**Background**

Façade contractors set heavy glass panes in curtain walls where a crane cannot reach: under slabs, inside halls and close to the building. They need a tracked glass installation manipulator that carries a pane across the site, lifts it and sets it in place, run by one operator on a radio remote.

**Goals**

- Payload: 1,000 kg with the arm short, 700 kg half out, 400 kg right out. The tipping load is at least 1.4 times this, in every direction.
- With 400 kg: reach 2.5 m ahead of the tracks, and raise the pane's middle to 4.5 m.
- Take panes from 2.5 × 0.6 m upwards, held by one face with all edges free.
- Lift a pane lying flat, stand it upright, turn it fully in its own plane and swing it 80° to either side.
- Final placing with the arm still: 80 mm sideways, 120 mm in height.
- Travel at 1 km/h.

**Constraints**

- Pass an opening 1.6 m wide.
- Keep the body level from side to side with one track 250 mm higher than the other.
- Own mass 3,000 kg.
- No exhaust: 51.2 V supply, 4 kW, six hours between charges. Outdoor use.
- The pane holder follows EN 13155 for building sites. If power fails, the pane stays held and can be set down.
- Carry the buyer's 1,500 kg rope winch, base bolts 170 × 260 mm, for a separately supplied hook jib.
- 40 machines a year, at a build cost of about €50,000.
- The maker is a steel fabricator with a small machine shop. It cannot pay for casting patterns or press tools, and buys in its drives.

**Design reasoning**

**What the loads ask for**

The pane hangs far ahead of everything that carries it: its face is 1,026 mm from the tilt pin. I estimate the head at 525 kg, so the boom's worst cases are 1,525 kg short, 1,225 kg half out and 925 kg right out. For the boom and the slew, the head's whole weight is counted at the pane, which is on the safe side.

**Decisions**

1. **Standing wide, passing narrow.** Tracks fixed at working width would measure 1,814 mm and miss the opening. Outriggers would stop the machine travelling with a pane. So each track slides out 200 mm. With 3,430 kg of machine that adds 686 kg m against tipping sideways, worth over 200 kg at full reach. Each carrier has two 80 mm square bars. The four sleeves lie side by side, so every bar can cross the whole frame and still has 295 mm of hold when out. With 35.5 kN under one track, 542 mm beyond the sleeve, two bars sharing evenly see about 115 MPa.

2. **Levelling by parallel links.** Tilting the whole track would put it on its edge. Links of 290 mm keep it upright through 320 mm of lift, and a welded torque tube between the upper links stops it pitching. The price is that slopes fore and aft are not levelled.

3. **Counterweight that slides.** Nineteen 25 mm plates weigh 445 kg together. Moving them back 300 mm gives 133 kg m. A fixed block would need about 60 kg more for the same moment. Each plate is 23.4 kg, so it can be handled singly. Sixteen plates would leave the tipping load over the side 30 kg short at full reach.

4. **Three boom sections.** For the reach the boom must grow by about 1,380 mm, which would leave a single stage only some 110 mm of hold in the 1,490 mm base tube. Two stages of 875 mm give 1,750 mm. The tubes are 180 × 220 × 10, 140 × 180 × 10 and 100 × 140 × 8 mm in S355. The smallest is worst loaded short, with the boom at 55°: 1,525 kg × 9.81 × 1.74 m = 26 kN m, over 125 cm³ = 208 MPa, three fifths of yield. PA6 pads between the tubes carry up to about 75 kN on 90 × 85 mm, or 10 MPa. Steel shims take up the tubes' tolerances, and bolted keepers hold the mouth pads against drag.

5. **One valve section for both stages.** Cost decides this. A solenoid selector sends oil to one stage at a time, saving a second pair of long hoses and their clamps along the boom. The stages cannot move together.

6. **Holding glass by vacuum.** Clamps would cover the edges. Two pads, 2,210 × 500 mm overall, fit the smallest pane. Each has an inner and an outer chamber on separate circuits, so losing one circuit leaves both pads holding. Each circuit has 0.343 m² and pulls 24 kN at 0.7 bar, below which lifting is blocked. Rubber ribs bear the glass; soft foam seals follow its bow.

7. **Five motions in the head.** From the boom outwards: side shift, tilt, side turn, fine lift, pane rotation. A cylinder acting directly on a crank that swings 120° loses about half its lever at the ends, so tilt works through a rocker and link. Guide rods, 60 mm for shift and 50 mm for fine lift, take the pane's moment off the short cylinders.

8. **Worm drives for slew and pane rotation.** They are self-locking, so wind or an off-centre pane cannot turn them. Bought enclosed units avoid cutting and sealing ring gears here.

9. **4 kW shared by pressure.** Every axis is hydraulic, so one motor and pump serve them in turn; a geared motor and brake on each would mean more drives to buy. Before losses, work takes 12 L/min at 180 bar: 12 × 180 / 600 = 3.6 kW. Travel needs flow instead: 24 L/min at 85 bar = 3.4 kW. A two-stage pump gives both from one motor.

**What each axis needs and gets**

Needs that rest on estimated masses or friction are still to be tested.

| Axis | Needs | Gets |
|---|---|---|
| Travel, each track | 3.3 kN on a 15% ramp, unladen, with 5% rolling drag | 1,400 N m / 0.160 m = 8.7 kN |
| Track spread | about 30 kN | 55 kN |
| Track lift, at the links | 8.6 kN m | 114.5 kN × 0.09 m = 10.3 kN m |
| Slew, deck 5° off level | 12 kN × 3.09 m × sin 5° = 3.2 kN m | 9.35 kN m |
| Counterweight | 1.4 kN at friction 0.3, with the strips dry | 13.8 kN |
| Boom lift, level | 53 kN m | 2 × 90.5 kN × 0.42 m = 76 kN m |
| Boom lift, at 70° | 36 kN m | 2 × 90.5 kN × 0.235 m = 42.5 kN m |
| Telescope, drawing in | 28 kN at friction 0.2, with the pads greased | 33.5 kN |
| Side shift | 14 to 26 kN | 41.6 kN |
| Tilt | 12.4 kN m | 112.7 kN × 0.119 m = 13.4 kN m |
| Side turn, pads down | 6.6 kN m | 7.5 kN m |
| Fine lift | 17 kN at bush friction 0.08 | 22.6 kN |
| Pane rotation | 1,000 kg up to 0.30 m off centre | 2.98 kN m |

**Lines across the moving joints**

Three identical six-section valve banks sit in the chassis, on the deck and at the boom's tip, each with its own driver board. The banks then need only supply and return oil, power and data across the slew and boom joints; the slew motor's and the telescope's hoses cross as well. A hydraulic swivel with slip ring serves the chassis. A cable chain beside the boom carries oil, power, data and both vacuum lines. A rotary union in the rotator's bore lets the pane turn endlessly.

**Making, at 40 a year**

- *Frames, deck, tower, boom fittings, yoke, carriage:* S355 plate, laser-cut and welded, which needs no dedicated tools. Pin bores are finished after welding. Both worm drives' seats start with 2 mm to face off, because welding pulls them out of flat.
- *Boom sections, pad arms and sockets:* sawn tube, drilled; the boom's fittings are welded on.
- *Pins:* turned 42CrMo4, ground 0.05 mm under nominal size. Links and bosses have bought bushes; the cylinders' eyes run directly on the pins.
- *Housings, hood, trays:* sheet, cut, folded and welded, with plain bends; the louvres take a stock punch tool.
- *Sleeve liners:* acetal, milled to each welded sleeve and its bar for 0.5 to 1 mm of play. Only one bar of each pair is guided fore and aft, so a welded carrier cannot bind.
- *Pad plates:* milled 6061-T6 aluminium, 15 mm, with grooves for the seals.
- *Counterweight plates:* laser-cut S235.
- *Driver boards:* etched and populated FR4 in bought sealed boxes.
- *Bought:* tracks, rollers, travel drives, cylinders, vane actuator, worm drives, valves, pump, battery, vacuum sets, load limiter.

**Assembly and service**

1. Weld, machine and paint the structures.
2. Build the track units. Pin links and levelling cylinders to the carriers, slide these into the centre frame, and pin the track units on.
3. Fit swivel, slew drive and deck, then counterweight, power, oil and vacuum units. The winch goes on a 16 mm shelf behind the tower.
4. Nest the boom sections, slide in the mouth pads with their keepers, and pin the boom and its cylinders to the tower.
5. Build the wrist on a bench, pin it on, then add arms and pads.
6. Lay hoses and cables, fit the housings with their switches, then fill, bleed and calibrate.

Four gasketed hatches reach fuses, battery, vacuum filters and the oil filter. Track tension is set with a grease gun through the frame.

**Check against the brief**

- *Payload and tipping:* with the tracks spread and the counterweight out, estimated tipping loads ahead are 2,700, 1,270 and 730 kg, all above 1.4 times rating; to be tested. Over the side right out, sixteen plates would give 530 kg, 30 kg short of 1.4 × 400. Nineteen, which reach further forward, add 445 × 2.43 − 374 × 2.47 = 158 kg m, worth 158 / 3.15 = 50 kg there and 158 / 2.28 = 69 kg half out. That makes 580 / 1.4 = 414 kg right out and (990 + 69) / 1.4 = 756 kg half out; to be tested. With the arm short, the half-out moment alone gives 1,059 × 2.28 / 1.45 = 1,665 kg, above 1,400 kg. Over the rear the tipping line is only 14 mm further out, worth (3,430 + 580) × 0.014 / 3.14 = 18 kg: 598 / 1.4 = 427 kg right out; to be tested. So on level ground the head may gain 20 kg for full reach, and 79 kg for half. If the brake, or half out the brake with the add-on pads that a 700 kg upright pane needs, weighs more, each further kilogram takes up to 1.3 kg of counterweight. With one track 250 mm up, shared evenly, the links draw each track in 28 mm, which costs 4,010 × 0.028 / 3.18 = 35 kg over the side: 545 / 1.4 = 389 kg right out, **missed** by 11 kg. That asks for 15 × 3.18 / 2.40 = 20 kg more counterweight, whose place must be found. **Missed for upright panes above 600 kg**, for want of the add-on pads.
- *Reach:* met, 2.86 m. *Height:* met, 4.99 m.
- *Smallest pane:* met; it must cover both pads.
- *Flat to upright:* met to 600 kg, the most that may be held upright. For a flat pane the boom must be at 10° or lower, and far enough out for the pane to clear the tracks, so the load for that reach applies.
- *Turning and swinging:* met, endless and 90° each way.
- *Final placing:* met, 100 and 150 mm.
- *Travel:* met by drive rating, 1.2 km/h.
- *Opening:* met, 1,461 mm over the lashing rings, with links level and pad arms upright.
- *Side levelling:* met, 320 mm.
- *Own mass:* **missed**, about 3,430 kg before the brake, the add-on pads and the further 20 kg of counterweight. The buyer must say whether the machine may weigh more: with the counterweight plates travelling separately, 3,430 − 445 = 2,985 kg leaves 15 kg, too little for the brake.
- *Supply:* 51.2 V met. The motor is rated 4 kW, but 3.6 kW of oil power leaves only a tenth for losses. At a gear pump's usual 85% it would take 3.6 / 0.85 = 4.2 kW, so the inverter must slow the pump to about 11 L/min at 180 bar; to be tested. Six hours allows 15.4 kWh / 6 = 2.6 kW on average; to be tested. *Outdoor use:* to be tested.
- *EN 13155:* **partly missed.** One circuit holds twice the load to 1,000 kg flat, but only to 600 kg upright on dry glass (friction 0.5). The limiter blocks lifting upright, or standing up, any pane that one circuit does not hold twice over. It reckons with dry friction once the operator confirms on the remote that the glass was wiped dry under the pads, otherwise with damp friction. That is to be tested, and until it is known every pane not confirmed as wiped is blocked. A sling for heavier upright panes, and damp ones, can be left off and covers the edges. So add-on pads must bring each circuit to 2 × 9.81 / (0.5 × 70) = 0.56 m²; their places on the pad beam, their hoses and their weight are still to be worked out.
- *Power failure:* **partly missed.** A 300 Wh standby supply runs one vacuum set for about two hours, and a hand pump sets the pane down; to be tested. The side-turn vane leaks slightly, so a flat pane swung aside sinks slowly without power. The post needs a spring-applied, oil-released brake for at least 7.5 kN m, which adds weight to the head. Room for it, its oil line and its release by the hand pump are still to be worked out.
- *Winch:* mounting met, four M12 bolts at 170 × 260 mm; hook duty to be tested with the jib.
- *Cost:* not costed; the bought parts and the plate work must be priced against the €50,000 before release. The stage selector, identical valve banks, bought drives and plate work without dedicated tools serve it.
- *Least in hand among the drives:* tilt, at 8% before weight is added to the head; to be tested. That 1.0 kN m carries about 100 kg at 1 m from the tilt pin; if the brake and the add-on pads ask for more, the tilt cylinder must be larger.

The model that follows lacks the brake, the add-on pads and the further 20 kg of counterweight. All three hold up its release, as do the costing and the buyer's answer on its mass.

design.py (build123d, millimetres) builds the pieces and their assembly, and ends with product, the parts list, where each made piece names the folder of its shop programs. Its other words: bodies: what moves as one, the first standing still; joins: how the copies of a body hold; joints: a tree, each at 0 in the pose drawn; stops: copies that meet at the end of a range; loops: pins that close a linkage; couples: gears, screws, belts and cables; rolls: how it runs on the floor; springs: their two ends; cables: drawn only; order: each copy with the way it comes from, and how far; show: about six seconds of the product at work; along: threaded on before the wire is fixed; carries: the load of its use; yearly: how many are made in a year; spec: the ratings, loads, sizes and flows of such a product; drives: what moves each axis; tools: tool points with their payload. Part 1 of 6:

FILE: design.py
"""Tracked glazing robot, 1000 kg: levelling undercarriage, slewing body, telescopic boom, five-axis wrist, two vacuum pads."""

import functools
import math
from collections import defaultdict
from contextlib import contextmanager
from typing import NamedTuple

from build123d import *


# ---------------------------------------------------------------- The pose
SLEW = -1  # body against the tracks
SPREAD = 102  # each track, of 200
LEVEL = 8  # levelling links, outer end up
BOOM = 38
REACH = (230, 100)  # the two telescope stages
SHIFT = 45  # head to the right, of 50

# ---------------------------------------------------------------- Shop standards
S355, S235, DC01, C45, CRMO = "structural steel S355", "mild steel S235", "steel DC01", "steel C45", "alloy steel 42CrMo4"
PURPLE, DARK, BLACK, GREY, DUN, ZINC = "#b84cc0 paint", "#5b5650 paint", "#18181a paint", "#b9bdb9 paint", "#7d7466 paint", "zinc steel"
PITCH = {3: 0.5, 4: 0.7, 5: 0.8, 6: 1, 8: 1.25, 10: 1.5, 12: 1.75, 16: 2, 20: 2.5, 14: 1.5, 26: 1.5}  # ISO 261 coarse; the last two are ISO 9974 oil ports
CLEAR = {3: 3.4, 4: 4.5, 5: 5.5, 6: 6.6, 8: 9, 10: 11, 12: 13.5, 16: 17.5, 20: 22}  # ISO 273 medium
SCREW_HEADS = {"Cap screw": "ISO4762", "Hex bolt": "ISO4017", "Button screw": "ISO7380", "Countersunk screw": "ISO10642"}
HEX = {4: (7, 2.8, 4.2), 6: (10, 4, 6), 8: (13, 5.3, 8), 10: (16, 6.4, 10), 12: (18, 7.5, 12), 16: (24, 10, 16), 20: (30, 12.5, 20)}  # across flats, bolt head, nut
WASHER = (8.4, 16, 1.6)  # ISO 7089 M8: bore, outside, thickness
CIRCLIP = {30: (1.5, 28.6, 1.6, 5, 3.5), 40: (1.75, 37.5, 1.85, 6, 4.4), 50: (2, 47, 2.15, 6.9, 5.1), 60: (2, 57, 2.15, 7.4, 5.8)}  # DIN 471: ring, groove, slot, lug, back
BUSH = {30: (34, 30), 40: (44, 40), 50: (55, 40), 60: (65, 40)}  # ISO 3547 wrapped bushes: outside, length
RUN = 0.05  # a pin or rod is this much under its bore
PRESS = 0.08  # a bush is this much over its H7 seat
FIT_UP = 0.4  # a cut hole is this much over the tube that is welded into it
FLOAT = 1  # beside an eye or link in its fork
FACED = 2  # milled off a slewing bearing's seat after welding
PIN_HEAD, PIN_TAIL, PIN_FLOAT, CENTRE_HOLE = 6, 8, 0.5, 4.5
GROMMET_LIP = 4
MILLED_EDGE, DRESSED_EDGE = 0.5, 0.3  # cut edges that a hand meets are broken so far: by a chamfer mill, or by the deburrer
HAND_GIRTH = 300  # a window longer round than this lets a hand through
X, Y, Z = Vector(1, 0, 0), Vector(0, 1, 0), Vector(0, 0, 1)
BOTH = (1, -1)
UP = (Align.CENTER, Align.CENTER, Align.MIN)
DOWN = (Align.CENTER, Align.CENTER, Align.MAX)
CUT = Mode.SUBTRACT

pieces, places = {}, defaultdict(list)


def made(material, finish, **more):
    """Lists a piece that the shop makes."""
    def listed(make):
        pieces[title(make)] = {"folder": make.__name__[5:], "material": material, "finish": finish, **more}
        return functools.cache(make)
    return listed


def bought(name, finish, grams, material="steel", **more):
    """Lists a part that is sold as it is."""
    def listed(make):
        pieces[title(make)] = {"bought": name, "material": material, "finish": finish, "grams": grams, **more}
        return functools.cache(make)
    return listed


def title(make):
    return make.__name__[5:].replace("_", " ").capitalize()


def tapped(d, points, way, depth):
    """The tapped holes of a bought unit."""
    return [{"male": False, "d": d, "pitch": PITCH[d], "from": list(Vector(p)), "to": list(Vector(p) + way * depth)} for p in points]


def stud_end(d, length):
    """The thread of a bought part that is screwed in, under z = 0."""
    return [{"male": True, "d": d, "pitch": PITCH[d], "from": [0, 0, 0], "to": [0, 0, -length]}]


def polar(r, angle):
    return r * math.cos(math.radians(angle)), r * math.sin(math.radians(angle))


def circle(d, count, about=(0, 0)):
    """Points on a bolt circle, straddling the x axis."""
    return [(about[0] + x, about[1] + y) for x, y in (polar(d / 2, 360 * (k + 0.5) / count) for k in range(count))]


def grid(dx, dy, about=(0, 0)):
    return [(about[0] + i * dx / 2, about[1] + j * dy / 2) for i in BOTH for j in BOTH]


def outline(*turns, mode=Mode.ADD):
    """Sketches a taut line, anticlockwise, through corners (x, y) and round arcs (centre x, centre y, radius; negative if hollow)."""
    turns = [(Vector(t[0], t[1]), t[2] if len(t) > 2 else 0) for t in turns]
    runs, edges = [], []
    for (a, ra), (b, rb) in zip(turns, turns[1:] + turns[:1]):
        way = (b - a).normalized().rotate(Axis.Z, math.degrees(math.asin((ra - rb) / (b - a).length)))
        runs.append((a + way.cross(Z) * ra, b + way.cross(Z) * rb, way))
    for (start, end, way), (onward, _, _) in zip(runs, runs[1:] + runs[:1]):
        edges.append(Edge.make_line(start, end))
        if (onward - end).length > 1e-6:
            edges.append(Edge.make_tangent_arc(end, way, onward))
    add(Face(Wire(edges)), mode=mode)


def folded(t, r, *line):
    """Sketches the section of a sheet t thick, folded with inside radius r along its middle line."""
    points = [Vector(p) for p in line]
    ways = [(b - a).normalized() for a, b in zip(points, points[1:])]
    ends = [[(*p + w.cross(Z) * (s * t / 2),)[:2] for s in BOTH] for p, w in ((points[0], ways[0]), (points[-1], ways[-1]))]
    there, back = [], []
    for p, u, v in zip(points[1:], ways, ways[1:]):
        centre = p + (v - u).normalized() * ((r + t / 2) / math.cos(math.radians(u.get_angle(v) / 2)))
        bend = math.copysign(r + t / 2, u.cross(v).Z)
        there.append((centre.X, centre.Y, bend + t / 2))
        back.append((centre.X, centre.Y, t / 2 - bend))
    outline(ends[0][0], *there, *ends[1], *back[::-1], ends[0][1])


def holes(d, *points):
    with Locations(*points):
        Circle(d / 2, mode=CUT)


def slots(length, width, *points, angle=0):
    with Locations(*points):
        SlotOverall(length, width, rotation=angle, mode=CUT)


def hollow_section(w, h, wall, r):
    RectangleRounded(w, h, r)
    RectangleRounded(w - 2 * wall, h - 2 * wall, max(r - wall, 1), mode=CUT)


def turned(*profile, mode=Mode.ADD):
    """Revolves a half section of (radius, z) about z."""
    revolve(Face(Wire.make_polygon([(r, 0, z) for r, z in profile])), Axis.Z, mode=mode)


def block(x0, x1, y0, y1, z0, z1, mode=Mode.ADD):
    with Locations(((x0 + x1) / 2, (y0 + y1) / 2, (z0 + z1) / 2)):
        Box(abs(x1 - x0), abs(y1 - y0), abs(z1 - z0), mode=mode)


def rounds(d, length, way, *points, mode=Mode.ADD):
    """Round bosses, or with CUT drilled holes, from each point along way."""
    with Locations(*(aim(p, way) for p in points)):
        Cylinder(d / 2, length, align=UP, mode=mode)


def faced(top, pilot, outside):
    """Faces a slewing bearing's seat, and leaves the pilot that centres its ring."""
    turned((pilot / 2, top - FACED), (outside / 2, top - FACED), (outside / 2, top), (pilot / 2, top), mode=CUT)


def rims(face):
    """A face's outline, and its windows that let a hand through."""
    return [face.outer_wire(), *(wire for wire in face.inner_wires() if wire.length > HAND_GIRTH)]


def break_edges(flat, size):
    """Chamfers a flat piece's rims on both its faces."""
    faces = flat.faces().filter_by(Plane.XY).sort_by(Axis.Z)
    chamfer([edge for face in (faces[0], faces[-1]) for wire in rims(face) for edge in wire.edges()], size)


def break_all_edges(flat):
    """Chamfers every edge of a flat piece's two faces, its small holes' too."""
    chamfer(flat.faces().filter_by(Plane.XY).edges(), DRESSED_EDGE)


def break_holes(flat):
    """Chamfers a flat piece's round holes on both its faces."""
    chamfer([rim for rim in flat.edges().filter_by(GeomType.CIRCLE) if rim.is_closed], DRESSED_EDGE)


def break_folded_edges(sheet, t):
    """Chamfers a folded sheet's outline on both its faces, before it has holes."""
    cut = [face for face in sheet.faces() if any(abs(edge.length - t) < 1e-4 for edge in face.edges())]
    chamfer([edge for face in cut for edge in face.edges() if abs(edge.length - t) > 1e-4], DRESSED_EDGE)


def break_window_edges(sheet):
    """Chamfers a folded sheet's windows on both its faces."""
    chamfer([edge for face in sheet.faces().filter_by(GeomType.PLANE) for wire in rims(face)[1:] for edge in wire.edges()], DRESSED_EDGE)


def aim(origin, z, x=None):
    """A place whose z, and x if given, point as said."""
    return Location(Plane(origin, x or (X if abs(Vector(z).normalized().X) < 0.9 else Y), z))


def side(x, y=0, z=0):
    """The place of a plate that stands fore and aft: its sketch is (y, z)."""
    return aim((x, y, z), X, Y)


def cross(y, x=0, z=0):
    """The place of a plate that stands across: its sketch is (x, z)."""
    return aim((x, y, z), -Y, X)


# ---------------------------------------------------------------- Standard parts
@functools.cache
def make_screw(kind, d, length):
    with BuildPart() as screw:
        tip = [(0, -length), (d / 2 - 0.075 * d, -length), (d / 2, 0.075 * d - length)]
        if kind == "Countersunk screw":
            turned(*tip, (d / 2, -0.62 * d), (1.12 * d, 0), (0, 0))
        elif kind == "Cap screw":
            r = {3: 2.75, 4: 3.5, 5: 4.25, 6: 5, 8: 6.5, 10: 8}.get(d, 0.75 * d)
            turned(*tip, (d / 2, 0), (r, 0), (r, 0.9 * d), (r - 0.1 * d, d), (0, d))
        elif kind == "Button screw":
            turned(*tip, (d / 2, 0), (0.875 * d, 0), (0.875 * d, 0.1 * d), (0.68 * d, 0.37 * d), (0.4 * d, 0.55 * d), (0, 0.55 * d))
        else:
            turned(*tip, (d / 2, 0), (0, 0))
            with BuildSketch():
                RegularPolygon(HEX[d][0] / 2, 6, major_radius=False)
            extrude(amount=HEX[d][1])
        if kind != "Hex bolt":
            top = screw.part.bounding_box().max.Z
            with BuildSketch(Plane.XY.offset(top)):
                RegularPolygon(d * (0.4 if kind == "Cap screw" else 0.3), 6, major_radius=False)
            extrude(amount=-d * (0.55 if kind == "Cap screw" else 0.35), mode=CUT)
    return screw.part


@functools.cache
def make_lock_nut(d):
    flats, _, high = HEX[d]
    with BuildPart() as nut:
        with BuildSketch():
            RegularPolygon(flats / 2, 6, major_radius=False)
        extrude(amount=0.9 * high)
        Cylinder(0.47 * flats, 1.2 * high, align=UP)
        Hole(d / 2)
    return nut.part


@functools.cache
def make_washer():
    bore, outside, thick = WASHER
    with BuildPart() as washer:
        Cylinder(outside / 2, thick, align=UP)
        Hole(bore / 2)
    return washer.part


@functools.cache
def make_circlip(d):
    thick, groove, _, lug, back = CIRCLIP[d]
    with BuildPart() as ring:
        with BuildSketch():
            with Locations((0, 0.2 * back)):
                Circle(groove / 2 + 0.8 * back)
            with Locations((0, -0.3 * groove)):
                Rectangle(0.4 * d, groove, align=(Align.CENTER, Align.MAX))
            Circle(groove / 2 + lug, mode=Mode.INTERSECT)
            Circle(groove / 2, mode=CUT)
            Rectangle(0.14 * d, d, align=(Align.CENTER, Align.MAX), mode=CUT)
            holes(2.5, *(polar(groove / 2 + 0.6 * lug, -90 + s * 13) for s in BOTH))
        extrude(amount=thick)
    return ring.part


@functools.cache
def make_wrapped_bush(d, length):
    outside = BUSH[d][0] + PRESS
    with BuildPart() as bush:
        turned((d / 2, 0), (outside / 2 - 0.4, 0), (outside / 2, 1), (outside / 2, length - 1), (outside / 2 - 0.4, length), (d / 2, length))
    return bush.part


@functools.cache
def make_dowel():
    with BuildPart() as dowel:
        Cylinder(DOWEL / 2, PLATE_T + DOWEL_OUT, align=UP)
        chamfer(dowel.edges().filter_by(GeomType.CIRCLE), 0.1 * DOWEL)
    return dowel.part


def grommet(bore, hole, t):
    """Sits in a hole through a sheet from z = 0 to t."""
    r, lip = hole / 2, hole / 2 + (hole - bore) / 6
    with BuildPart() as ring:
        turned((bore / 2, -2), (r, -2), (lip, 0), (r, 0), (r, t), (lip, t), (r, t + 2), (bore / 2, t + 2))
    return ring.part


def edge_grommet(opening, t):
    """Lines an opening (width, height, corner radius) through a plate t thick, about its middle."""
    w, h, r = opening
    with BuildPart() as ring:
        with BuildSketch():
            RectangleRounded(w + 2 * GROMMET_LIP, h + 2 * GROMMET_LIP, r + GROMMET_LIP)
            RectangleRounded(w - 4, h - 4, r - 2, mode=CUT)
        extrude(amount=t / 2 + 2, both=True)
        with BuildSketch():
            Rectangle(2 * w, 2 * h)
            RectangleRounded(w, h, r, mode=CUT)
        extrude(amount=t / 2, both=True, mode=CUT)
    return ring.part


def headed_pin(d, grip, flange=0, lock=()):
    """A pivot pin, its head under z = 0, with a DIN 471 groove beyond the grip. A screw through a wide flange keeps it from turning."""
    _, groove, slot, *_ = CIRCLIP[d]
    r, head, seat = (d - RUN) / 2, (flange or d + 10) / 2, grip + PIN_FLOAT
    end = seat + PIN_TAIL
    with BuildPart() as pin:
        turned((0, -PIN_HEAD), (head - 1, -PIN_HEAD), (head, 1 - PIN_HEAD), (head, 0), (r, 0), (r, seat), (groove / 2, seat), (groove / 2, seat + slot),
               (r, seat + slot), (r, end - 1.5), (r - 1.5, end), (CENTRE_HOLE * math.tan(math.radians(30)), end), (0, end - CENTRE_HOLE))
        if lock:
            rounds(CLEAR[8], PIN_HEAD, -Z, lock, mode=CUT)
    return pin.part


def boss_tube(outside, pin, length):
    """A turned boss about its middle, with a bush's seat and its lead-in at each end."""
    (seat, deep), r, end = BUSH[pin], outside / 2, length / 2
    half = [(pin / 2 + 1, end - deep), (seat / 2, end - deep), (seat / 2, end - 1), (seat / 2 + 1, end), (r - 1, end), (r, end - 1)]
    with BuildPart() as boss:
        turned(*half, *((x, -z) for x, z in half[::-1]))
    return boss.part


# ---------------------------------------------------------------- Hydraulic cylinders
BAR, RELIEF = 180, 200  # working pressure and relief setting
RAM_BASE, RAM_PISTON, RAM_GLAND, RAM_FLANGE = 15, 35, 40, 20
GAUGE_PORT, GAUGE_PORT_DEEP, GAUGE_PORT_Z = 14, 15, 27
DOWEL, DOWEL_OUT = 8, 12  # ISO 2338, and how far it stands into a flange
VALVE_PAD, VALVE_BOLTS = 12, (24, 64)  # a pad for a flanged valve stands so high on its barrel


class Ram(NamedTuple):
    """A welded double-acting cylinder along z, its pins along x and its load-holding valve toward y. It is held at z = 0, by a base eye, a trunnion collar or a front flange."""
    bore: int
    rod: int
    stroke: int
    closed: float  # from where it is held to the rod's pin or end
    tube: int
    mount: str
    pin: int = 0
    eyes: tuple = (0, 0)  # widths at the barrel and at the rod
    valve: float = 0.5  # place of the valve block along the barrel
    through: bool = False  # the flange has clearance holes, not threads
    bare: int = 8  # rod that stays out, up to its eye
    thread: int = 12  # in a plain rod's end
    gauged: bool = False  # the valve block has a gauge port to each side of the piston
    padded: bool = False  # a pad for a flanged valve takes the block's place
    dowelled: bool = False  # two dowels locate the flange, and take its side force

    @property
    def eye(self):
        return self.pin + 30

    @property
    def span(self):
        """Where the barrel begins and ends."""
        front = self.closed - self.eye / 2 - self.bare if self.pin else 0
        return (self.eye / 2 + 4 if self.mount == "eye" else front - self.stroke - RAM_BASE - RAM_PISTON - RAM_GLAND), front

    @property
    def bolts(self):
        return grid(self.tube + 4, self.tube + 4)

    @property
    def dowels(self):
        return [(s * (self.tube + 4) / 2, 0) for s in BOTH if self.dowelled]

    @property
    def port(self):
        """The middle of the valve block's outer face."""
        back, front = self.span
        return Vector(0, self.tube / 2 + (VALVE_PAD if self.padded else 36), back + (front - back) * self.valve)

    @property
    def pad_bolts(self):
        return [self.port + Vector(x, 0, z) for x, z in grid(*VALVE_BOLTS) if self.padded]

    @property
    def gauge_ports(self):
        return [self.port + Z * (s * GAUGE_PORT_Z) for s in BOTH if self.gauged]

    @property
    def thread_depth(self):
        return 2 * self.thread + 4

    def newtons(self, pulling=False):
        return round(BAR / 10 * math.pi / 4 * (self.bore**2 - pulling * self.rod**2), -2)

    def listed(self, part):
        back, front = self.span
        name = f"hydraulic cylinder {self.bore}/{self.rod} x {self.stroke}, {self.mount} mount, with {'valve pad' if self.padded else 'load-holding valve'} and stroke encoder, 210 bar"
        steel = math.pi / 4 * 0.00785
        if part == "rod":
            grams = steel * (self.rod**2 * (self.closed - back) + self.bore**2 * RAM_PISTON + (self.eye**2 - self.pin**2) * self.eyes[1] * bool(self.pin))
            return bought(name, "chrome", round(grams, -2), threads=[] if self.pin else tapped(self.thread, [(0, 0, self.closed)], -Z, self.thread_depth))
        grams = (500 if self.padded else 1500) + steel * ((self.tube**2 - self.bore**2) * (front - back) + self.bore**2 * (RAM_BASE + RAM_GLAND) + (self.eye**2 - self.pin**2) * self.eyes[0])
        flange = [] if self.pin or self.through else tapped(10, self.bolts, -Z, RAM_FLANGE)
        return bought(name, BLACK, round(grams, -2), threads=flange + tapped(GAUGE_PORT, self.gauge_ports, -Y, GAUGE_PORT_DEEP) + tapped(6, self.pad_bolts, -Y, VALVE_PAD))


def ram_barrel(ram):
    back, front = ram.span
    r = ram.tube / 2
    with BuildPart() as barrel:
        turned((0, back), (r - 3, back), (r, back + 3), (r, front - 22), (r - 1, front - 21), (r, front - 20), (r, front), (0, front))
        if ram.mount == "flange":
            with BuildSketch():
                RectangleRounded(ram.tube + 26, ram.tube + 26, 10)
                holes(CLEAR[10] if ram.through else 10, *ram.bolts)
            extrude(amount=-RAM_FLANGE)
            if ram.dowelled:
                rounds(DOWEL + RUN, DOWEL_OUT + 2, -Z, ram.dowels[0], mode=CUT)
                with BuildSketch(), Locations(ram.dowels[1]):
                    SlotOverall(DOWEL + 2, DOWEL + RUN)  # takes up the scatter of the dowels' distance
                extrude(amount=-DOWEL_OUT - 2, mode=CUT)
        else:
            rounds(ram.eye, ram.eyes[0], X, (-ram.eyes[0] / 2, 0, 0))
            if ram.mount == "trunnion":
                Cylinder(r + 12, ram.eye + 10)
                for s in BOTH:
                    rounds(ram.pin + 0.1, 50, X * -s, (s * ram.eyes[0] / 2, 0, 0), mode=CUT)
            else:
                block(-ram.eyes[0] / 2 + 4, ram.eyes[0] / 2 - 4, -20, 20, 0, back)
                rounds(ram.pin + 0.1, ram.eyes[0], X, (-ram.eyes[0] / 2, 0, 0), mode=CUT)
        block(-18, 18, r - 8, ram.port.Y, ram.port.Z - 40, ram.port.Z + 40)
        if ram.padded:
            rounds(6, VALVE_PAD, -Y, *ram.pad_bolts, mode=CUT)
        else:
            with BuildSketch(Plane.XY.offset(ram.port.Z)):
                with Locations((0, r + 20)):
                    RegularPolygon(12, 6)  # the valve's two cartridges
            extrude(amount=54, both=True)
        for port in ram.gauge_ports:
            rounds(GAUGE_PORT, GAUGE_PORT_DEEP, -Y, port, mode=CUT)
        rounds(ram.bore, ram.stroke + RAM_PISTON, -Z, (0, 0, front - RAM_GLAND), mode=CUT)
        rounds(ram.rod + 0.1, RAM_GLAND, -Z, (0, 0, front), mode=CUT)
    return barrel.part


def ram_rod(ram):
    """Drawn fully in."""
    tail = ram.span[1] - RAM_GLAND - RAM_PISTON - ram.stroke
    with BuildPart() as rod:
        rounds(ram.bore - 0.1, RAM_PISTON, Z, (0, 0, tail))
        rounds(ram.rod, ram.closed - tail - (ram.pin / 2 + 4) * bool(ram.pin), Z, (0, 0, tail))
        if ram.pin:
            rounds(ram.eye, ram.eyes[1], X, (-ram.eyes[1] / 2, 0, ram.closed))
            for s in BOTH:  # the rod's end is flatted to the eye's width
                block(s * ram.eyes[1] / 2, s * ram.tube, -ram.tube, ram.tube, ram.span[1] + 2, ram.closed, mode=CUT)
            rounds(ram.pin + 0.1, ram.eyes[1], X, (-ram.eyes[1] / 2, 0, ram.closed), mode=CUT)
        else:
            rounds(ram.thread, ram.thread_depth, -Z, (0, 0, ram.closed), mode=CUT)
    return rod.part


# ---------------------------------------------------------------- Hose fittings
OIL_PORT, OIL_PORT_DEEP = 14, 12  # ISO 9974
ELBOW_REACH, ELBOW_LEG, ELBOW_BEND = 30, 42, 14
CLAMP, CLAMP_BORE, CLAMP_BOLTS = (50, 30, 36), 25, (16.5, -16.5)  # DIN 3015-1, group 3


@bought(f"hose end, 90 degree elbow with adjustable stud M{OIL_PORT} x {PITCH[OIL_PORT]} and captive NBR seal, for 6 mm hose, 315 bar", "chrome", 75, threads=stud_end(OIL_PORT, 10))
def make_hose_elbow():
    """Screwed in along z; its ferrule points along x."""
    with BuildPart() as elbow:
        with BuildLine(Plane.XZ):
            FilletPolyline((0, 0), (0, ELBOW_REACH), (ELBOW_LEG, ELBOW_REACH), radius=ELBOW_BEND)
        with BuildSketch():
            Circle(5)
        sweep()
        rounds(OIL_PORT, 10, -Z, (0, 0, 0))
        with BuildSketch():
            RegularPolygon(9.5, 6, major_radius=False)
        extrude(amount=12)
        rounds(18, 24, -X, (ELBOW_LEG, 0, ELBOW_REACH))
    return elbow.part


@bought(f"hose clamp DIN 3015-1, group 3, {CLAMP_BORE} bore, with rubber insert", "black plastic", 45, "PP")
def make_hose_clamp():  # the hoses run along y
    with BuildPart() as clamp:
        Box(*CLAMP, align=UP)
        rounds(CLAMP_BORE, CLAMP[1], Y, (0, -CLAMP[1] / 2, CLAMP[2] / 2), mode=CUT)
        rounds(CLEAR[6], CLAMP[2], Z, *((x, 0) for x in CLAMP_BOLTS), mode=CUT)
    return clamp.part


# ---------------------------------------------------------------- Track units (x from the track's middle, inboard)
TRACK_WIDTH, TRACK_PITCH, TRACK_LINKS, TEETH = 230, 72, 61, 14
AXLE_Y, AXLE_Z, WHEEL_R, CARCASS, LUG = 846, 200, 150, 28, 22
PITCH_R = TEETH * TRACK_PITCH / 2 / math.pi
WHEEL_T, TOOTH_TIP, TOOTH_ROOT = 25, 176, WHEEL_R
WINDOW, WINDOW_W = (33, 24), WHEEL_T + 4  # between the cores' drive bars: long inside and outside, and wide
ROLLER_R, ROLLER_RIM, ROLLER_HUB, AXLE = 55, 40, 64, 30
SEAL_COLLAR, AXLE_TAP = 8, (16, 30)  # carries a face seal at each end of a roller or idler
ROLLERS = [(y, AXLE_Z - WHEEL_R + ROLLER_R) for y in (-540, -180, 180, 540)] + [(0, 340)]  # the last carries the upper run
HUMP_Z = ROLLERS[-1][1] + ROLLER_R - WHEEL_R
FRAME_GAP, FRAME_T, FRAME_LOW, FRAME_HIGH, FRAME_END = 126, 12, 70, 280, 665
FRAME_OUT = FRAME_GAP / 2 + FRAME_T
FRAME_TOP_T, FRAME_TOP_Z = 6, 264
DIAPHRAGMS_Y, FRAME_FLOOR_Z, FLOOR_NOTCH = (335, -415, -624), 166, (70, 50)  # the notch is so long and wide
DRIVE_T, DRIVE_NOSE_Y = 25, -500  # the plate that carries the travel drive laps the frame as far as this
DRIVE_FACE = FRAME_OUT + DRIVE_T
DRIVE_SPIGOT, DRIVE_BOLTS, DRIVE_FLANGE, DRUM_D, DRUM_END, DRUM_COVER = 220, 252, 284, 226, 280, 150
HUB_D, HUB_BOLTS, HUB_END = 160, 190, 95
IDLER_HUB, IDLER_HUB_D, IDLER_JOURNAL, IDLER_WEB, IDLER_TYRE = 84, 84, 50, 14, 16
FORK_T, FORK_BEND, FORK_HOLE, FORK_BACK, ADJUSTER_BOLTS = 8, 12, 30.5, 186, [(0, 28), (0, -28)]
FORK_OUT = (IDLER_HUB + FLOAT) / 2 + FORK_T
SLIDE_BLOCK, GUIDE_BAR = (80, 60, 12), (130, 20, 10)  # long, high, thick
ADJUSTER_LENGTH, NIPPLE_Y = AXLE_Y - FORK_BACK - DIAPHRAGMS_Y[0] - FRAME_T / 2, 590
RECOIL_SPRING, RECOIL_SEATS = (20, 100), (170, 282)  # wire, outside; from the fork. Reversing at full torque loads the idler with 17.5 kN
LASHING = ((-480, 170), (640, 170))
TRACK_AHEAD = 40  # of the slewing axis
GUARD_T, GUARD_Y, GUARD_Z = 5, (-698, -620), (78, 290)
GUARD_HOLE, GUARD_BORE, TRAVEL_HOSE = 44, 32, (220, 240)

# ---------------------------------------------------------------- Levelling links, carriers and centre frame (x with the tracks in)
LINK, LINK_T, LINK_R, LINK_PIN, CHEEK_T = 290, 40, 42, 40, 20
LINK_X, LINK_Z, LINK_Y = 125, (200, 360), 391
LINK_FORK = LINK_T / 2 + FLOAT + CHEEK_T / 2
LINK_GRIP = LINK_T + 2 * (FLOAT + CHEEK_T)
TRACK_CLEAR = 20  # from the running track's edge to the links' eyes; its side play is 3
LUG_X = TRACK_WIDTH / 2 + TRACK_CLEAR + LINK_R  # outer link pins, inboard of the track's middle
LINK_REACH, LINK_RISE = polar(LINK, LEVEL)
LUG_Z = tuple(z + LINK_RISE for z in LINK_Z)
TRACK_LIFT, TRACK_SPREAD = 320, 200
LINK_SWING = math.degrees(math.asin(TRACK_LIFT / 2 / LINK))
TORQUE_TUBE, KEEPER, WELD_BEVEL = (76, 8), (60, 6), 6  # outside, and wall or thickness
ARM_SHAFT = 2 * LINK_Y + LINK_GRIP + FLOAT
LEVEL_BASE = (80, 340)  # with the tracks in, the two cylinders' eyes leave 90 for the swivel's hose ends
LEVEL_EYE, LEVEL_LEVER = (114, 100), 0.09  # the lever is in metres, with the track right down
LEVEL_RAM = Ram(90, 45, 195, 368, 100, "eye", LINK_PIN, (100, LINK_T), 0.45)  # 10.3 kN m; the rated pane, slewed over the track, takes 8.6
LEVEL_GRIP = LEVEL_RAM.eyes[0] + 2 * (FLOAT + CHEEK_T)
LEVEL_LUGS_Y = [e * LINK_FORK - TRACK_AHEAD for e in BOTH]  # on the track frame, each with a diaphragm behind it
FRAME_FLOOR = DIAPHRAGMS_Y[0] - LEVEL_LUGS_Y[0] - FRAME_T
SLEEVE, SLEEVE_WALL, SLEEVE_R, SLEEVE_Y, SLEEVE_Z, CENTRE_X = 110, 10, 20, (260, -140), 409, 250
BEAM, BEAM_R, BEAM_LENGTH, BEAM_BEVEL = 80, 10, 500, 15
LIP_T, LIP_WINDOW = 6, BEAM + 4
SLEEVE_END, SLEEVE_BORE = CENTRE_X - LIP_T, SLEEVE - 2 * SLEEVE_WALL
LINER_W, LINER_TONGUE, LINER_STOCK = 60, 30, 6
LINER_T = (SLEEVE_BORE - BEAM) / 2 - FLOAT / 2  # each pair is milled to its welded sleeve and its beam as they measure, 3.5 to 5.6, for 0.5 to 1 of play
WEB_X, WEB_Z, WEB_W, WEB_H = 285, 405, 60, 120
TENON = 12  # the web's ends stand so deep in the end plates, with a 10 fillet round them inside and an 8 fillet in the recess
WEB_END = LINK_Y - LINK_FORK - CHEEK_T / 2 + TENON
SPACER, SPACER_X = (30, 200, LINK_T + 2 * FLOAT), 62
CENTRE_SIDE_T, HANGER_T, SEAT_T, HANGER_Y, HANGER_Z = 12, 25, 25, (95, 305), (212, SLEEVE_Z - SLEEVE / 2)
SEAT_Z = SLEEVE_Z + SLEEVE / 2 + SEAT_T
SPREAD_AT, SPREAD_X, TAB_T = (150, 299), SLEEVE_END - HANGER_T, 12
SPREAD_RAM = Ram(70, 32, TRACK_SPREAD, WEB_X + WEB_W / 2 - SPREAD_X, 80, "flange", thread=16)  # pulls 55 kN; dragging a track in on dry liners takes about 30
UNIT_AT, UNIT_BOLTS = (-200, 295), (150, 70)  # the chassis valve bank on one side, its driver on the other
SKID_T, SKID_Y, SKID_Z, SKID_NOSE, SKID_BOLTS = 4, (85, 335), (158, 240), 200, [(114, 227), (286, 227)]


class Worm(NamedTuple):
    """An enclosed worm slewing drive, standing on z = 0, its worm along x on the +y side."""
    raceway: int
    inner_bolts: float
    outer_bolts: float
    count: int
    high: int
    case: int
    worm_y: int
    worm_half: int
    motor: int

    @property
    def bore(self):
        return self.inner_bolts - 40


SLEW_DRIVE = Worm(422, 365, 479.4, 16, 98, 570, 285, 170, 150)
ROTATOR = Worm(223, 175, 270, 8, 94, 336, 165, 130, 170)
WORM_INNER, WORM_D, ORBIT_D = 68, 88, 84
WORM_FOOT, PILOT_PLAY = 4, 0.1  # the inner ring stands so far out of the case
RING_T, RING_BORE = 25, 385
SLEW_Z = SEAT_Z - FACED
DECK_UNDER = SLEW_Z + SLEW_DRIVE.high + RING_T - FACED
SWIVEL_D, SWIVEL_BOLTS, SWIVEL_PINS, SWIVEL_TOP = 90, 170, [(0, 58), (0, -58)], DECK_UNDER - 2  # its rotor floats under the deck


@bought(f"rubber track {TRACK_WIDTH} x {TRACK_PITCH} x {TRACK_LINKS}, steel cords and cores, {TRACK_PITCH} mm pitch", "#8a7f6e rubber", 68000, "rubber")
def make_rubber_track():
    wheels = (-AXLE_Y, AXLE_Z), (AXLE_Y, AXLE_Z), (0, HUMP_Z)
    with BuildSketch() as cords:
        outline(*((*w, PITCH_R) for w in wheels))
    line, inside, outside = cords.wire(), WHEEL_R - PITCH_R, WHEEL_R + CARCASS - PITCH_R
    first = line.param_at_point((-AXLE_Y - PITCH_R, AXLE_Z, 0))

    def stations(phase):
        """One place a pitch on the cord line: x along the track, y across it, z out of it."""
        spots = [(first + (k + phase) / TRACK_LINKS) % 1 for k in range(TRACK_LINKS)]
        outward = [(line % u).cross(Z) for u in spots]
        return [aim(line @ u, n * math.copysign(1, n.dot(line @ u - Vector(0, AXLE_Z))), Z.cross(n)) for u, n in zip(spots, outward)]

    def tread(s):
        root = [(-20, 18), (14, 18), (30, TRACK_WIDTH / 2), (-14, TRACK_WIDTH / 2)]
        crown = [(-13, 22), (7, 22), (23, TRACK_WIDTH / 2 - 6), (-7, TRACK_WIDTH / 2 - 6)]
        return Solid.make_loft([Wire.make_polygon([(x, s * y, z) for x, y in ring]) for ring, z in ((root, outside - 4), (crown, outside + LUG + 1))], True)

    with BuildPart() as window:
        with BuildSketch(Plane.XZ):
            outline((-WINDOW[0] / 2, inside - 2), (WINDOW[0] / 2, inside - 2), (WINDOW[1] / 2, outside + 1), (-WINDOW[1] / 2, outside + 1))
        extrude(amount=WINDOW_W / 2, both=True)

    with BuildPart() as track:
        with BuildSketch():
            outline(*((*w, WHEEL_R + CARCASS) for w in wheels))
            outline(*((*w, WHEEL_R) for w in wheels), mode=CUT)
        extrude(amount=TRACK_WIDTH / 2, both=True)
        add([at * tread(s) for s, phase in ((1, 0.25), (-1, 0.75)) for at in stations(phase)])
        with BuildSketch():
            outline(*((*w, WHEEL_R + CARCASS + LUG) for w in wheels))
        extrude(amount=TRACK_WIDTH, both=True, mode=Mode.INTERSECT)
        with Locations(*(at * Pos(0, s * 33, inside - 9) for at in stations(0.5) for s in BOTH)):
            Box(26, 20, 24)  # guide horns
        with Locations(*stations(0)):
            add(window.part, mode=CUT)  # the sprocket's teeth stand in these, and push the bars between them
    return track.part


def track_side_outline():
    outline((-FRAME_END, FRAME_HIGH - 30), (-FRAME_END, FRAME_LOW), (AXLE_Y - 146, FRAME_LOW), (AXLE_Y, AXLE_Z, 80), (AXLE_Y - 146, FRAME_HIGH),
            (90, FRAME_HIGH), (*ROLLERS[-1], 30), (-90, FRAME_HIGH), (-FRAME_END + 30, FRAME_HIGH))
    holes(CLEAR[AXLE_TAP[0]], *ROLLERS)
    slots(90, AXLE + 2, (AXLE_Y - 10, AXLE_Z))  # the axle runs clear in it, and the slide blocks bear the load


@made(S355, DUN)
def make_track_inner_plate():
    with BuildPart() as plate:
        with BuildSketch():
            track_side_outline()
            holes(30, (NIPPLE_Y, AXLE_Z))  # for the grease gun
        extrude(amount=FRAME_T / 2, both=True)
        break_edges(plate, DRESSED_EDGE)
    return plate.part


@made(S355, DUN)
def make_track_outer_plate():
    with BuildPart() as plate:
        with BuildSketch():
            track_side_outline()
        extrude(amount=FRAME_T / 2, both=True)
        break_all_edges(plate)
    return plate.part


@made(S355, DUN)
def make_track_drive_plate():
    """Carries the travel drive, and the track's pull on the overhung sprocket. It is welded all round its lap on the inner plate, over the last diaphragm."""
    with BuildPart() as plate:
        with BuildSketch():
            outline((-AXLE_Y, AXLE_Z, DRIVE_FLANGE / 2 + 3), (DIAPHRAGMS_Y[-1], FRAME_LOW + 10), (DRIVE_NOSE_Y, AXLE_Z - 40), (DRIVE_NOSE_Y, FRAME_HIGH - 12))
            holes(DRIVE_SPIGOT + FIT_UP, (-AXLE_Y, AXLE_Z))
            holes(CLEAR[12], *circle(DRIVE_BOLTS, 8, (-AXLE_Y, AXLE_Z)))
            holes(50, (DRIVE_NOSE_Y - 70, AXLE_Z + 10))  # for a plug weld
        extrude(amount=DRIVE_T / 2, both=True)
        break_edges(plate, DRESSED_EDGE)
    return plate.part


@made(S355, DUN)
def make_track_top_plate():
    with BuildPart() as plate:
        with BuildSketch():
            Rectangle(FRAME_GAP, 2 * (FRAME_END - 35))
        extrude(amount=FRAME_TOP_T / 2, both=True)
    return plate.part


@made(S355, DUN)
def make_track_floor_plate():
    """Closes the frame against twisting, from the cylinder's diaphragm to the links'. Its notch drains the box, and at the front lets a spanner in to the adjuster's bolts."""
    long, wide = FLOOR_NOTCH
    with BuildPart() as plate:
        with BuildSketch():
            Rectangle(FRAME_GAP, FRAME_FLOOR)
            slots(2 * long, wide, (0, FRAME_FLOOR / 2), angle=90)
        extrude(amount=FRAME_T)
    return plate.part


@made(S355, DUN)
def make_track_diaphragm():
    with BuildPart() as plate:
        with BuildSketch():
            with Locations((0, FRAME_TOP_Z - AXLE_Z)):
                Rectangle(FRAME_GAP, FRAME_TOP_Z - FRAME_LOW - 10, align=(Align.CENTER, Align.MAX))
            holes(CLEAR[12], *ADJUSTER_BOLTS)
        extrude(amount=FRAME_T / 2, both=True)
    return plate.part


@made(S355, DUN)
def make_idler_guide_bar():
    with BuildPart() as bar:
        Box(*GUIDE_BAR, align=UP)
    return bar.part


@made(S355, DUN)
def make_track_link_lug():
    with BuildPart() as lug:
        with BuildSketch():
            outline((FRAME_OUT, FRAME_HIGH - 5), (FRAME_OUT, FRAME_LOW + 10), (110, FRAME_LOW + 10), (LUG_X, LUG_Z[0], LINK_R), (LUG_X, LUG_Z[1], LINK_R), (TRACK_WIDTH / 2 + 8, FRAME_HIGH + 40))
            holes(LINK_PIN, *((LUG_X, z) for z in LUG_Z))
        extrude(amount=CHEEK_T / 2, both=True)
        break_edges(lug, DRESSED_EDGE)
    return lug.part


@made(S355, DUN)
def make_track_short_lug():
    with BuildPart() as lug:
        with BuildSketch():
            outline((FRAME_OUT, FRAME_HIGH - 5), (FRAME_OUT, FRAME_LOW + 10), (110, FRAME_LOW + 10), (LUG_X - 6, LUG_Z[0], LINK_R - 2))  # its nose clears the carrier's end plate
            holes(LINK_PIN, (LUG_X, LUG_Z[0]))
        extrude(amount=CHEEK_T / 2, both=True)
    return lug.part


@made(S355, DUN)
def make_track_cylinder_lug():
    with BuildPart() as lug:
        with BuildSketch():
            outline((FRAME_OUT, 200), (FRAME_OUT, FRAME_LOW + 2), (*LEVEL_EYE, 38))
            holes(LINK_PIN, LEVEL_EYE)
        extrude(amount=CHEEK_T / 2, both=True)
    return lug.part


@made(S235, DUN)
def make_travel_hose_guard():
    (rear, front), (low, high) = GUARD_Y, GUARD_Z
    with BuildPart() as guard:
        with BuildSketch(Plane.YZ):
            folded(GUARD_T, GUARD_T, (rear, low), (front, low), (front, high), (rear, high))
        extrude(amount=(DRUM_END - DRIVE_FACE) / 2, both=True)
        rounds(GUARD_HOLE, 2 * GUARD_T, Y, *((s * (TRAVEL_HOSE[0] - (DRUM_END + DRIVE_FACE) / 2), front - GUARD_T, TRAVEL_HOSE[1]) for s in BOTH), mode=CUT)
    return guard.part


@bought(f"rubber grommet {GUARD_BORE} x {GUARD_HOLE} x {GUARD_T}", "black rubber", 12, "rubber EPDM")
def make_hose_grommet():
    return grommet(GUARD_BORE, GUARD_HOLE, GUARD_T)


@bought("weld-on lashing ring, 2 t", DARK, 600)
def make_lashing_ring():
    with BuildPart() as ring:
        Box(44, 50, 8, align=UP)
        rounds(26, 44, X, (-22, 0, 15))
        with Locations(Pos(0, 0, 15) * Rot(-35, 0, 0) * Pos(0, -36, 0)):
            Torus(36, 7)
    return ring.part


ROLLER = f"track roller {2 * ROLLER_R} for {TRACK_WIDTH} x {TRACK_PITCH} track: hardened shell on bronze bearings, oil filled behind face seals, 25 kN"
IDLER = f"track idler {2 * WHEEL_R} for {TRACK_WIDTH} x {TRACK_PITCH} track: hardened rim, bronze bearings, oil filled behind face seals, 40 kN"


def about_middle(*half):
    """Revolves a section that is the same on both sides of z = 0."""
    turned(*half, *((r, -z) for r, z in half[::-1]))


@bought(ROLLER, DARK, 4100)
def make_track_roller():
    half, rim = FRAME_GAP / 2 - SEAL_COLLAR - 0.1, ROLLER_RIM / 2
    with BuildPart() as roller:
        about_middle((AXLE / 2 + 0.05, half), (ROLLER_HUB / 2, half), (ROLLER_HUB / 2, rim), (ROLLER_R - 2, rim), (ROLLER_R, rim - 2))
    return roller.part


@bought(ROLLER, DARK, 850, threads=[t for s in BOTH for t in tapped(AXLE_TAP[0], [(0, 0, s * FRAME_GAP / 2)], Z * -s, AXLE_TAP[1])])
def make_roller_axle():
    (tap, deep), end, collar = AXLE_TAP, FRAME_GAP / 2, ROLLER_HUB / 2 - 2
    with BuildPart() as axle:
        about_middle((0, end - deep), (tap / 2, end - deep), (tap / 2, end), (collar - 1, end), (collar, end - 1), (collar, end - SEAL_COLLAR), (AXLE / 2, end - SEAL_COLLAR))
    return axle.part


@bought(IDLER, DUN, 10500)
def make_idler_wheel():
    half, rim, web, hub, tyre = IDLER_HUB / 2 - SEAL_COLLAR - 0.1, ROLLER_RIM / 2, IDLER_WEB / 2, IDLER_HUB_D / 2, WHEEL_R - IDLER_TYRE
    with BuildPart() as wheel:
        about_middle((IDLER_JOURNAL / 2 + 0.05, half), (hub, half), (hub + 4, web), (tyre - 3, web), (tyre, rim), (WHEEL_R - 2, rim), (WHEEL_R, rim - 2))
        rounds(56, IDLER_WEB, Z, *((*p, -web) for p in circle(180, 6)), mode=CUT)
    return wheel.part


@bought(IDLER, DARK, 1200)
def make_idler_hub():
    """The idler's fixed sleeve, which the axle passes through."""
    end, collar = IDLER_HUB / 2, IDLER_HUB_D / 2 - 4
    with BuildPart() as sleeve:
        about_middle((AXLE / 2, end - 1), (AXLE / 2 + 1, end), (collar, end), (collar, end - SEAL_COLLAR), (IDLER_JOURNAL / 2, end - SEAL_COLLAR))
    return sleeve.part


@made(S355, DARK)
def make_idler_slide_block():
    with BuildPart() as slide:
        with BuildSketch():
            RectangleRounded(*SLIDE_BLOCK[:2], 6)
            holes(FORK_HOLE, (0, 0))
        extrude(amount=SLIDE_BLOCK[2])
    return slide.part


@made(S235, DARK)
def make_idler_fork():
    leg = FORK_OUT - FORK_T / 2
    with BuildPart() as fork:
        with BuildSketch():
            folded(FORK_T, FORK_BEND, (-leg, 46), (-leg, FORK_T / 2 - FORK_BACK), (leg, FORK_T / 2 - FORK_BACK), (leg, 46))
        extrude(amount=48, both=True)
        rounds(FORK_HOLE, FRAME_GAP, X, (-FRAME_GAP / 2, 0, 0), mode=CUT)
        rounds(CLEAR[12], FORK_T, Y, *((x, -FORK_BACK, z) for x, z in ADJUSTER_BOLTS), mode=CUT)
    return fork.part


@made(CRMO, "steel")
def make_idler_axle():
    return headed_pin(AXLE, 2 * FRAME_OUT)


@bought("track adjuster: grease cylinder with recoil spring, preloaded to 22 kN, 20 of recoil", DARK, 9500,
        threads=tapped(12, ADJUSTER_BOLTS, Z, 22) + tapped(12, [(*p, ADJUSTER_LENGTH) for p in ADJUSTER_BOLTS], -Z, 22))
def make_track_adjuster():
    (wire, outside), (near, far) = RECOIL_SPRING, RECOIL_SEATS
    r, end = outside / 2, ADJUSTER_LENGTH
    with BuildPart() as unit:
        turned((0, 0), (38, 0), (38, 26), (22, 26), (22, 50), (32, 50), (32, near - 12), (r, near - 12), (r, near), (r - wire + 2, near), (r - wire + 2, far), (r, far), (r, far + 12), (38, far + 12), (38, end), (0, end))
        with Locations(*((0, 0, near + (far - near) * (k + 0.5) / 4) for k in range(4))):
            Torus(r - wire / 2, wire / 2)  # the coils
        rounds(8, 44, -X, (0, 0, AXLE_Y - FORK_BACK - NIPPLE_Y))  # grease nipple
        rounds(12, 22, Z, *ADJUSTER_BOLTS, *((*p, ADJUSTER_LENGTH - 22) for p in ADJUSTER_BOLTS), mode=CUT)
    return unit.part


TRAVEL_DRIVE = "hydraulic travel drive 1400 N m: orbital motor with encoder, 36:1 planetary gearbox, spring-applied disc brake"


@bought(TRAVEL_DRIVE, DARK, 19000, threads=tapped(12, [(*p, -DRIVE_FACE) for p in circle(DRIVE_BOLTS, 8)], -Z, 20))
def make_travel_motor():
    with BuildPart() as motor:
        r, face = DRUM_D / 2, -DRIVE_FACE
        turned((0, -DRUM_END + 4), (r - 22, -DRUM_END + 4), (r - 20, -DRUM_END), (r - 6, -DRUM_END), (r, -DRUM_END + 6), (r, face - 20), (DRIVE_FLANGE / 2, face - 20), (DRIVE_FLANGE / 2, face),
               (DRIVE_SPIGOT / 2, face), (DRIVE_SPIGOT / 2, -41), (50, -41), (50, 40), (0, 40))
        with BuildSketch(Plane.XY.offset(4 - DRUM_END)):
            with Locations(*circle(DRUM_COVER, 10)):
                RegularPolygon(HEX[8][0] / 2, 6, major_radius=False)  # the end cover's bolts
        extrude(amount=-HEX[8][1])
        rounds(12, 20, -Z, *((*p, face) for p in circle(DRIVE_BOLTS, 8)), mode=CUT)
    return motor.part


@bought(TRAVEL_DRIVE, DUN, 11000, threads=tapped(10, [(*p, -WHEEL_T / 2) for p in circle(HUB_BOLTS, 8)], -Z, 24))
def make_travel_hub():
    with BuildPart() as hub:
        turned((50.05, -40.9), (108, -40.9), (108, -WHEEL_T / 2), (HUB_D / 2, -WHEEL_T / 2), (HUB_D / 2, HUB_END - 6), (HUB_D / 2 - 6, HUB_END), (0, HUB_END), (0, 40.1), (50.05, 40.1))
        rounds(10, 24, -Z, *((*p, -WHEEL_T / 2) for p in circle(HUB_BOLTS, 8)), mode=CUT)
        rounds(12, 5, -Z, (40, 0, HUB_END), (0, 40, HUB_END), mode=CUT)  # oil plugs
    return hub.part


@made("wear steel 450 HB", DUN)
def make_sprocket():
    with BuildPart() as sprocket:
        with BuildSketch():
            Circle(TOOTH_ROOT)
            with PolarLocations(0, TEETH):
                outline((TOOTH_ROOT - 6, -16), (TOOTH_TIP - 7, 0, 7), (TOOTH_ROOT - 6, 16))
            holes(HUB_D + FIT_UP, (0, 0))
            holes(CLEAR[10], *circle(HUB_BOLTS, 8))
        extrude(amount=WHEEL_T / 2, both=True)
    return sprocket.part


@made(S355, PURPLE)
def make_levelling_link():
    with BuildPart() as link:
        with BuildSketch():
            outline((0, 0, LINK_R), (LINK, 0, LINK_R))
            holes(BUSH[LINK_PIN][0], (0, 0), (LINK, 0))
        extrude(amount=LINK_T / 2, both=True)
        break_edges(link, DRESSED_EDGE)
    return link.part


@made(S355, PURPLE)
def make_torque_tube():
    """Ties the front and the rear upper link together, so that the track can't pitch. Its ends are bevelled, and welded right through the wall."""
    outside, wall = TORQUE_TUBE
    with BuildPart() as tube:
        Cylinder(outside / 2, 2 * LINK_Y - LINK_T)
        chamfer(tube.edges().filter_by(GeomType.CIRCLE), WELD_BEVEL)
        Hole(outside / 2 - wall)
    return tube.part


@made(CRMO, "steel")
def make_arm_shaft():
    with BuildPart() as shaft:
        Cylinder((LINK_PIN - RUN) / 2, ARM_SHAFT)
        chamfer(shaft.edges().filter_by(GeomType.CIRCLE), 1)
        for s in BOTH:
            rounds(12, 24, Z * -s, (0, 0, s * ARM_SHAFT / 2), mode=CUT)
    return shaft.part


@made(S235, DUN)
def make_shaft_keeper():
    with BuildPart() as keeper:
        with BuildSketch():
            Circle(KEEPER[0] / 2)
            holes(CLEAR[12], (0, 0))
        extrude(amount=KEEPER[1])
    return keeper.part


@made(CRMO, "steel")
def make_link_pin():
    return headed_pin(LINK_PIN, LINK_GRIP)


@made(CRMO, "steel")
def make_levelling_cylinder_pin():
    return headed_pin(LINK_PIN, LEVEL_GRIP)


@LEVEL_RAM.listed("barrel")
def make_levelling_cylinder_barrel():
    return ram_barrel(LEVEL_RAM)


@LEVEL_RAM.listed("rod")
def make_levelling_cylinder_rod():
    return ram_rod(LEVEL_RAM)


@SPREAD_RAM.listed("barrel")
def make_spread_cylinder_barrel():
    return ram_barrel(SPREAD_RAM)


@SPREAD_RAM.listed("rod")
def make_spread_cylinder_rod():
    return ram_rod(SPREAD_RAM)


@made(S355, PURPLE)
def make_carrier_web():
    with BuildPart() as bar:
        Box(WEB_W, WEB_H, 2 * WEB_END)
    return bar.part


@made(S355, PURPLE)
def make_carrier_beam():  # bright bar, h11, greased and not painted where it slides
    """Its root is bevelled all round and butt welded to the web. The weld is dressed flush where it runs into the sleeve's lip."""
    with BuildPart() as bar:
        Box(BEAM, BEAM, BEAM_LENGTH, align=UP)
        chamfer(bar.faces().sort_by(Axis.Z)[0].edges(), BEAM_BEVEL)
        with BuildSketch():
            RectangleRounded(BEAM, BEAM, BEAM_R)
        extrude(amount=BEAM_LENGTH, mode=Mode.INTERSECT)
    return bar.part


def fork_outline(*outboard):
    back = SPACER_X - 8
    outline((back, LINK_Z[0] - 18, 12), (LINK_X, LINK_Z[0], LINK_R), *outboard, (back, LINK_Z[1] + 18, 12))
    holes(LINK_PIN, *((LINK_X, z) for z in LINK_Z))

@made(S355, PURPLE)
def make_carrier_end_plate():
    with BuildPart() as plate:
        with BuildSketch():
            outer, reach = WEB_X + WEB_W / 2 + 2, WEB_H / 2 + 13
            fork_outline((outer, WEB_Z - reach, 12), (outer, WEB_Z + reach, 12), (WEB_X - WEB_W, WEB_Z + reach, 12))
            with Locations((WEB_X, WEB_Z)):
                Rectangle(WEB_W + FIT_UP, WEB_H + FIT_UP, mode=CUT)
            holes(30, (LINK_X + 60, sum(LINK_Z) / 2))  # for clamping it while it is bored
        extrude(amount=CHEEK_T / 2, both=True)
        break_edges(plate, DRESSED_EDGE)
    return plate.part


@made(S355, PURPLE)
def make_carrier_cheek():
    with BuildPart() as plate:
        with BuildSketch():
            fork_outline((LINK_X, LINK_Z[1], LINK_R))
        extrude(amount=CHEEK_T / 2, both=True)
    return plate.part


@made(S355, PURPLE)
def make_carrier_spacer():
    with BuildPart() as bar:
        Box(*SPACER)
    return bar.part


@made(S355, PURPLE)
def make_carrier_cylinder_lug():
    inner, outer, under = WEB_X - WEB_W / 2, WEB_X + WEB_W / 2, WEB_Z - WEB_H / 2
    with BuildPart() as lug:
        with BuildSketch():
            outline((*LEVEL_BASE, 42), (outer + 15, under - 35, 20), (outer + 35, WEB_Z + 40), (outer + FIT_UP, WEB_Z + 40), (outer + FIT_UP, under), (inner, under), (inner, WEB_Z + 10), (inner - 90, WEB_Z + 10))
            holes(LINK_PIN, LEVEL_BASE)
            holes(36, (inner - 70, under))
        extrude(amount=CHEEK_T / 2, both=True)
        break_edges(lug, DRESSED_EDGE)
    return lug.part


@made(S355, PURPLE)
def make_carrier_tab():
    with BuildPart() as tab:
        with BuildSketch():
            outline((*SPREAD_AT, 40), (SPREAD_AT[0] + 65, WEB_Z - 40), (SPREAD_AT[0] + 65, WEB_Z + 30), (SPREAD_AT[0] - 65, WEB_Z + 30), (SPREAD_AT[0] - 65, WEB_Z - 40))
            holes(CLEAR[SPREAD_RAM.thread], SPREAD_AT)
        extrude(amount=HANGER_T / 2, both=True)
    return tab.part


@made(S355, PURPLE)
def make_centre_sleeve():
    with BuildPart() as tube:
        with BuildSketch():
            hollow_section(SLEEVE, SLEEVE, SLEEVE_WALL, SLEEVE_R)
        extrude(amount=SLEEVE_END, both=True)
    return tube.part


@made(S355, PURPLE)
def make_sleeve_lip():
    """Scrapes the beam, and keeps the liners in; its four notches take their tongues."""
    with BuildPart() as lip:
        with BuildSketch():
            RectangleRounded(SLEEVE, SLEEVE, SLEEVE_R)
            RectangleRounded(LIP_WINDOW, LIP_WINDOW, BEAM_R + 2, mode=CUT)
            for angle in (0, 90):
                Rectangle(SLEEVE_BORE + 3, LINER_TONGUE + FIT_UP, rotation=angle, mode=CUT)  # deep enough for the widest bore
        extrude(amount=LIP_T)
    return lip.part


@made("acetal (POM)", "black plastic")
def make_sleeve_liner():
    with BuildPart() as liner:
        with BuildSketch():
            Rectangle(2 * SLEEVE_END - FLOAT, LINER_W)
            RectangleRounded(2 * CENTRE_X - FLOAT, LINER_TONGUE, 2)
        extrude(amount=LINER_T)
    return liner.part


def hanger_outline(s):
    """A plate that hangs under a pair of sleeves, ahead of the middle or behind it."""
    (rear, front), (low, high) = sorted(s * y for y in HANGER_Y), HANGER_Z
    outline((rear + 10, low + 10, 10), (front - 10, low + 10, 10), (front, high), (rear, high))
    holes(8, *((s * y, z) for y, z in SKID_BOLTS))


@made(S355, PURPLE)
def make_spread_cylinder_hanger():
    with BuildPart() as plate:
        with BuildSketch():
            hanger_outline(1)
            slots(200 + SPREAD_RAM.rod + 4, SPREAD_RAM.rod + 4, (SPREAD_AT[0], SPREAD_AT[1] - 100), angle=90)  # the cylinder comes up from below
            holes(CLEAR[10], *(Vector(SPREAD_AT) + p for p in SPREAD_RAM.bolts))
        extrude(amount=HANGER_T / 2, both=True)
    return plate.part


@made(S355, PURPLE)
def make_chassis_unit_hanger():
    with BuildPart() as plate:
        with BuildSketch():
            hanger_outline(-1)
            holes(CLEAR[6], *grid(*UNIT_BOLTS, UNIT_AT))
        extrude(amount=CENTRE_SIDE_T / 2, both=True)
    return plate.part


@made(S235, PURPLE)
def make_skid_pan():
    """Guards the valves and hoses under a pair of sleeves."""
    (near, far), (low, high), leg = SKID_Y, SKID_Z, SLEEVE_END + SKID_T / 2
    floor = low + SKID_T / 2
    with BuildPart() as pan:
        with BuildSketch(Plane(cross(far - 3 * SKID_T))):
            folded(SKID_T, SKID_T, (-leg, high), (-leg, floor), (leg, floor), (leg, high))
        extrude(amount=far - near - 3 * SKID_T)
        with BuildSketch(Plane.YZ):
            folded(SKID_T, SKID_T, (near, floor), (far - SKID_T / 2, floor), (far - SKID_T / 2, SKID_NOSE))
        extrude(amount=SLEEVE_END - 2 * SKID_T, both=True)
        break_folded_edges(pan, SKID_T)
        rounds(CLEAR[8], 4 * leg, X, *((-2 * leg, *p) for p in SKID_BOLTS), mode=CUT)
    return pan.part


@made(S355, PURPLE)
def make_slew_seat():
    with BuildPart() as plate:
        with BuildSketch():
            RectangleRounded(2 * CENTRE_X + 4, 2 * SLEEVE_Y[0] + SLEEVE + 30, 10)
            holes(16, *circle(SLEW_DRIVE.inner_bolts, SLEW_DRIVE.count))
            holes(SWIVEL_D + 1, (0, 0))
            holes(10, *circle(SWIVEL_BOLTS, 4))
        extrude(amount=SEAT_T / 2, both=True)
        break_edges(plate, DRESSED_EDGE)
        faced(SEAT_T / 2, SLEW_DRIVE.bore - PILOT_PLAY, SLEW_DRIVE.raceway + 4)
    return plate.part


def worm_housing(drive):
    """Case, inner ring and worm, with the orbital motor on its SAE A flange."""
    case, race, bore = drive.case / 2, drive.raceway / 2, drive.bore / 2
    axis = lambda x: (x, drive.worm_y, drive.high / 2 + 3)
    with BuildPart() as housing:
        turned((0, 0), (race, 0), (race, WORM_FOOT), (case, WORM_FOOT), (case, drive.high - 14), (0, drive.high - 14))
        rounds(WORM_D, 2 * drive.worm_half, X, axis(-drive.worm_half))
        rounds(50, 26, X, axis(drive.worm_half))  # the worm's end bearing, with the absolute encoder
        with BuildSketch(Plane(axis(-drive.worm_half), Y, -X)):
            outline((-53.2, 0, 12), (0, 0, 46), (53.2, 0, 12), (0, 0, 46))
        extrude(amount=26)
        rounds(ORBIT_D - 14, drive.motor, -X, axis(-drive.worm_half))
        rounds(ORBIT_D, 70, X, axis(-drive.worm_half - drive.motor))
        turned((0, 0), (bore, 0), (bore, WORM_INNER), (race, WORM_INNER), (race, 14), (case - 12, 14), (case - 12, drive.high), (0, drive.high), mode=CUT)
        rounds(CLEAR[16], WORM_INNER, Z, *circle(drive.inner_bolts, drive.count), mode=CUT)
    return housing.part


def worm_ring(drive):
    with BuildPart() as ring:
        inner, outer = drive.raceway / 2 + 0.05, drive.case / 2 - 12.05
        turned((inner, 14.05), (outer, 14.05), (outer, drive.high - 2), (outer - 2, drive.high), (inner, drive.high))
        rounds(16, 32, -Z, *((*p, drive.high) for p in circle(drive.outer_bolts, drive.count)), mode=CUT)
    return ring.part


def worm_threads(drive):
    return tapped(16, [(*p, drive.high) for p in circle(drive.outer_bolts, drive.count)], -Z, 32)


SLEW_UNIT = "enclosed worm gearbox slewing drive, 422 raceway, 107:1, self-locking, 9350 N m, with orbital hydraulic motor and absolute encoder"
SWIVEL = "hydraulic swivel, 5 passages, with 6-way slip ring"


@bought(SLEW_UNIT, BLACK, 68000)
def make_slew_drive_housing():
    return worm_housing(SLEW_DRIVE)


@bought(SLEW_UNIT, "steel", 48000, threads=worm_threads(SLEW_DRIVE))
def make_slew_drive_ring():
    return worm_ring(SLEW_DRIVE)


@bought(SWIVEL, BLACK, 6000)
def make_swivel_body():
    with BuildPart() as body:
        r = SWIVEL_D / 2
        turned((0, -95), (r - 3, -95), (r, -92), (r, 0), (98, 0), (98, 14), (r, 14), (r, 60), (28.05, 60), (28.05, -59.9), (34.05, -59.9), (34.05, -70), (0, -70))
        rounds(CLEAR[10], 14, Z, *circle(SWIVEL_BOLTS, 4), mode=CUT)
    return body.part
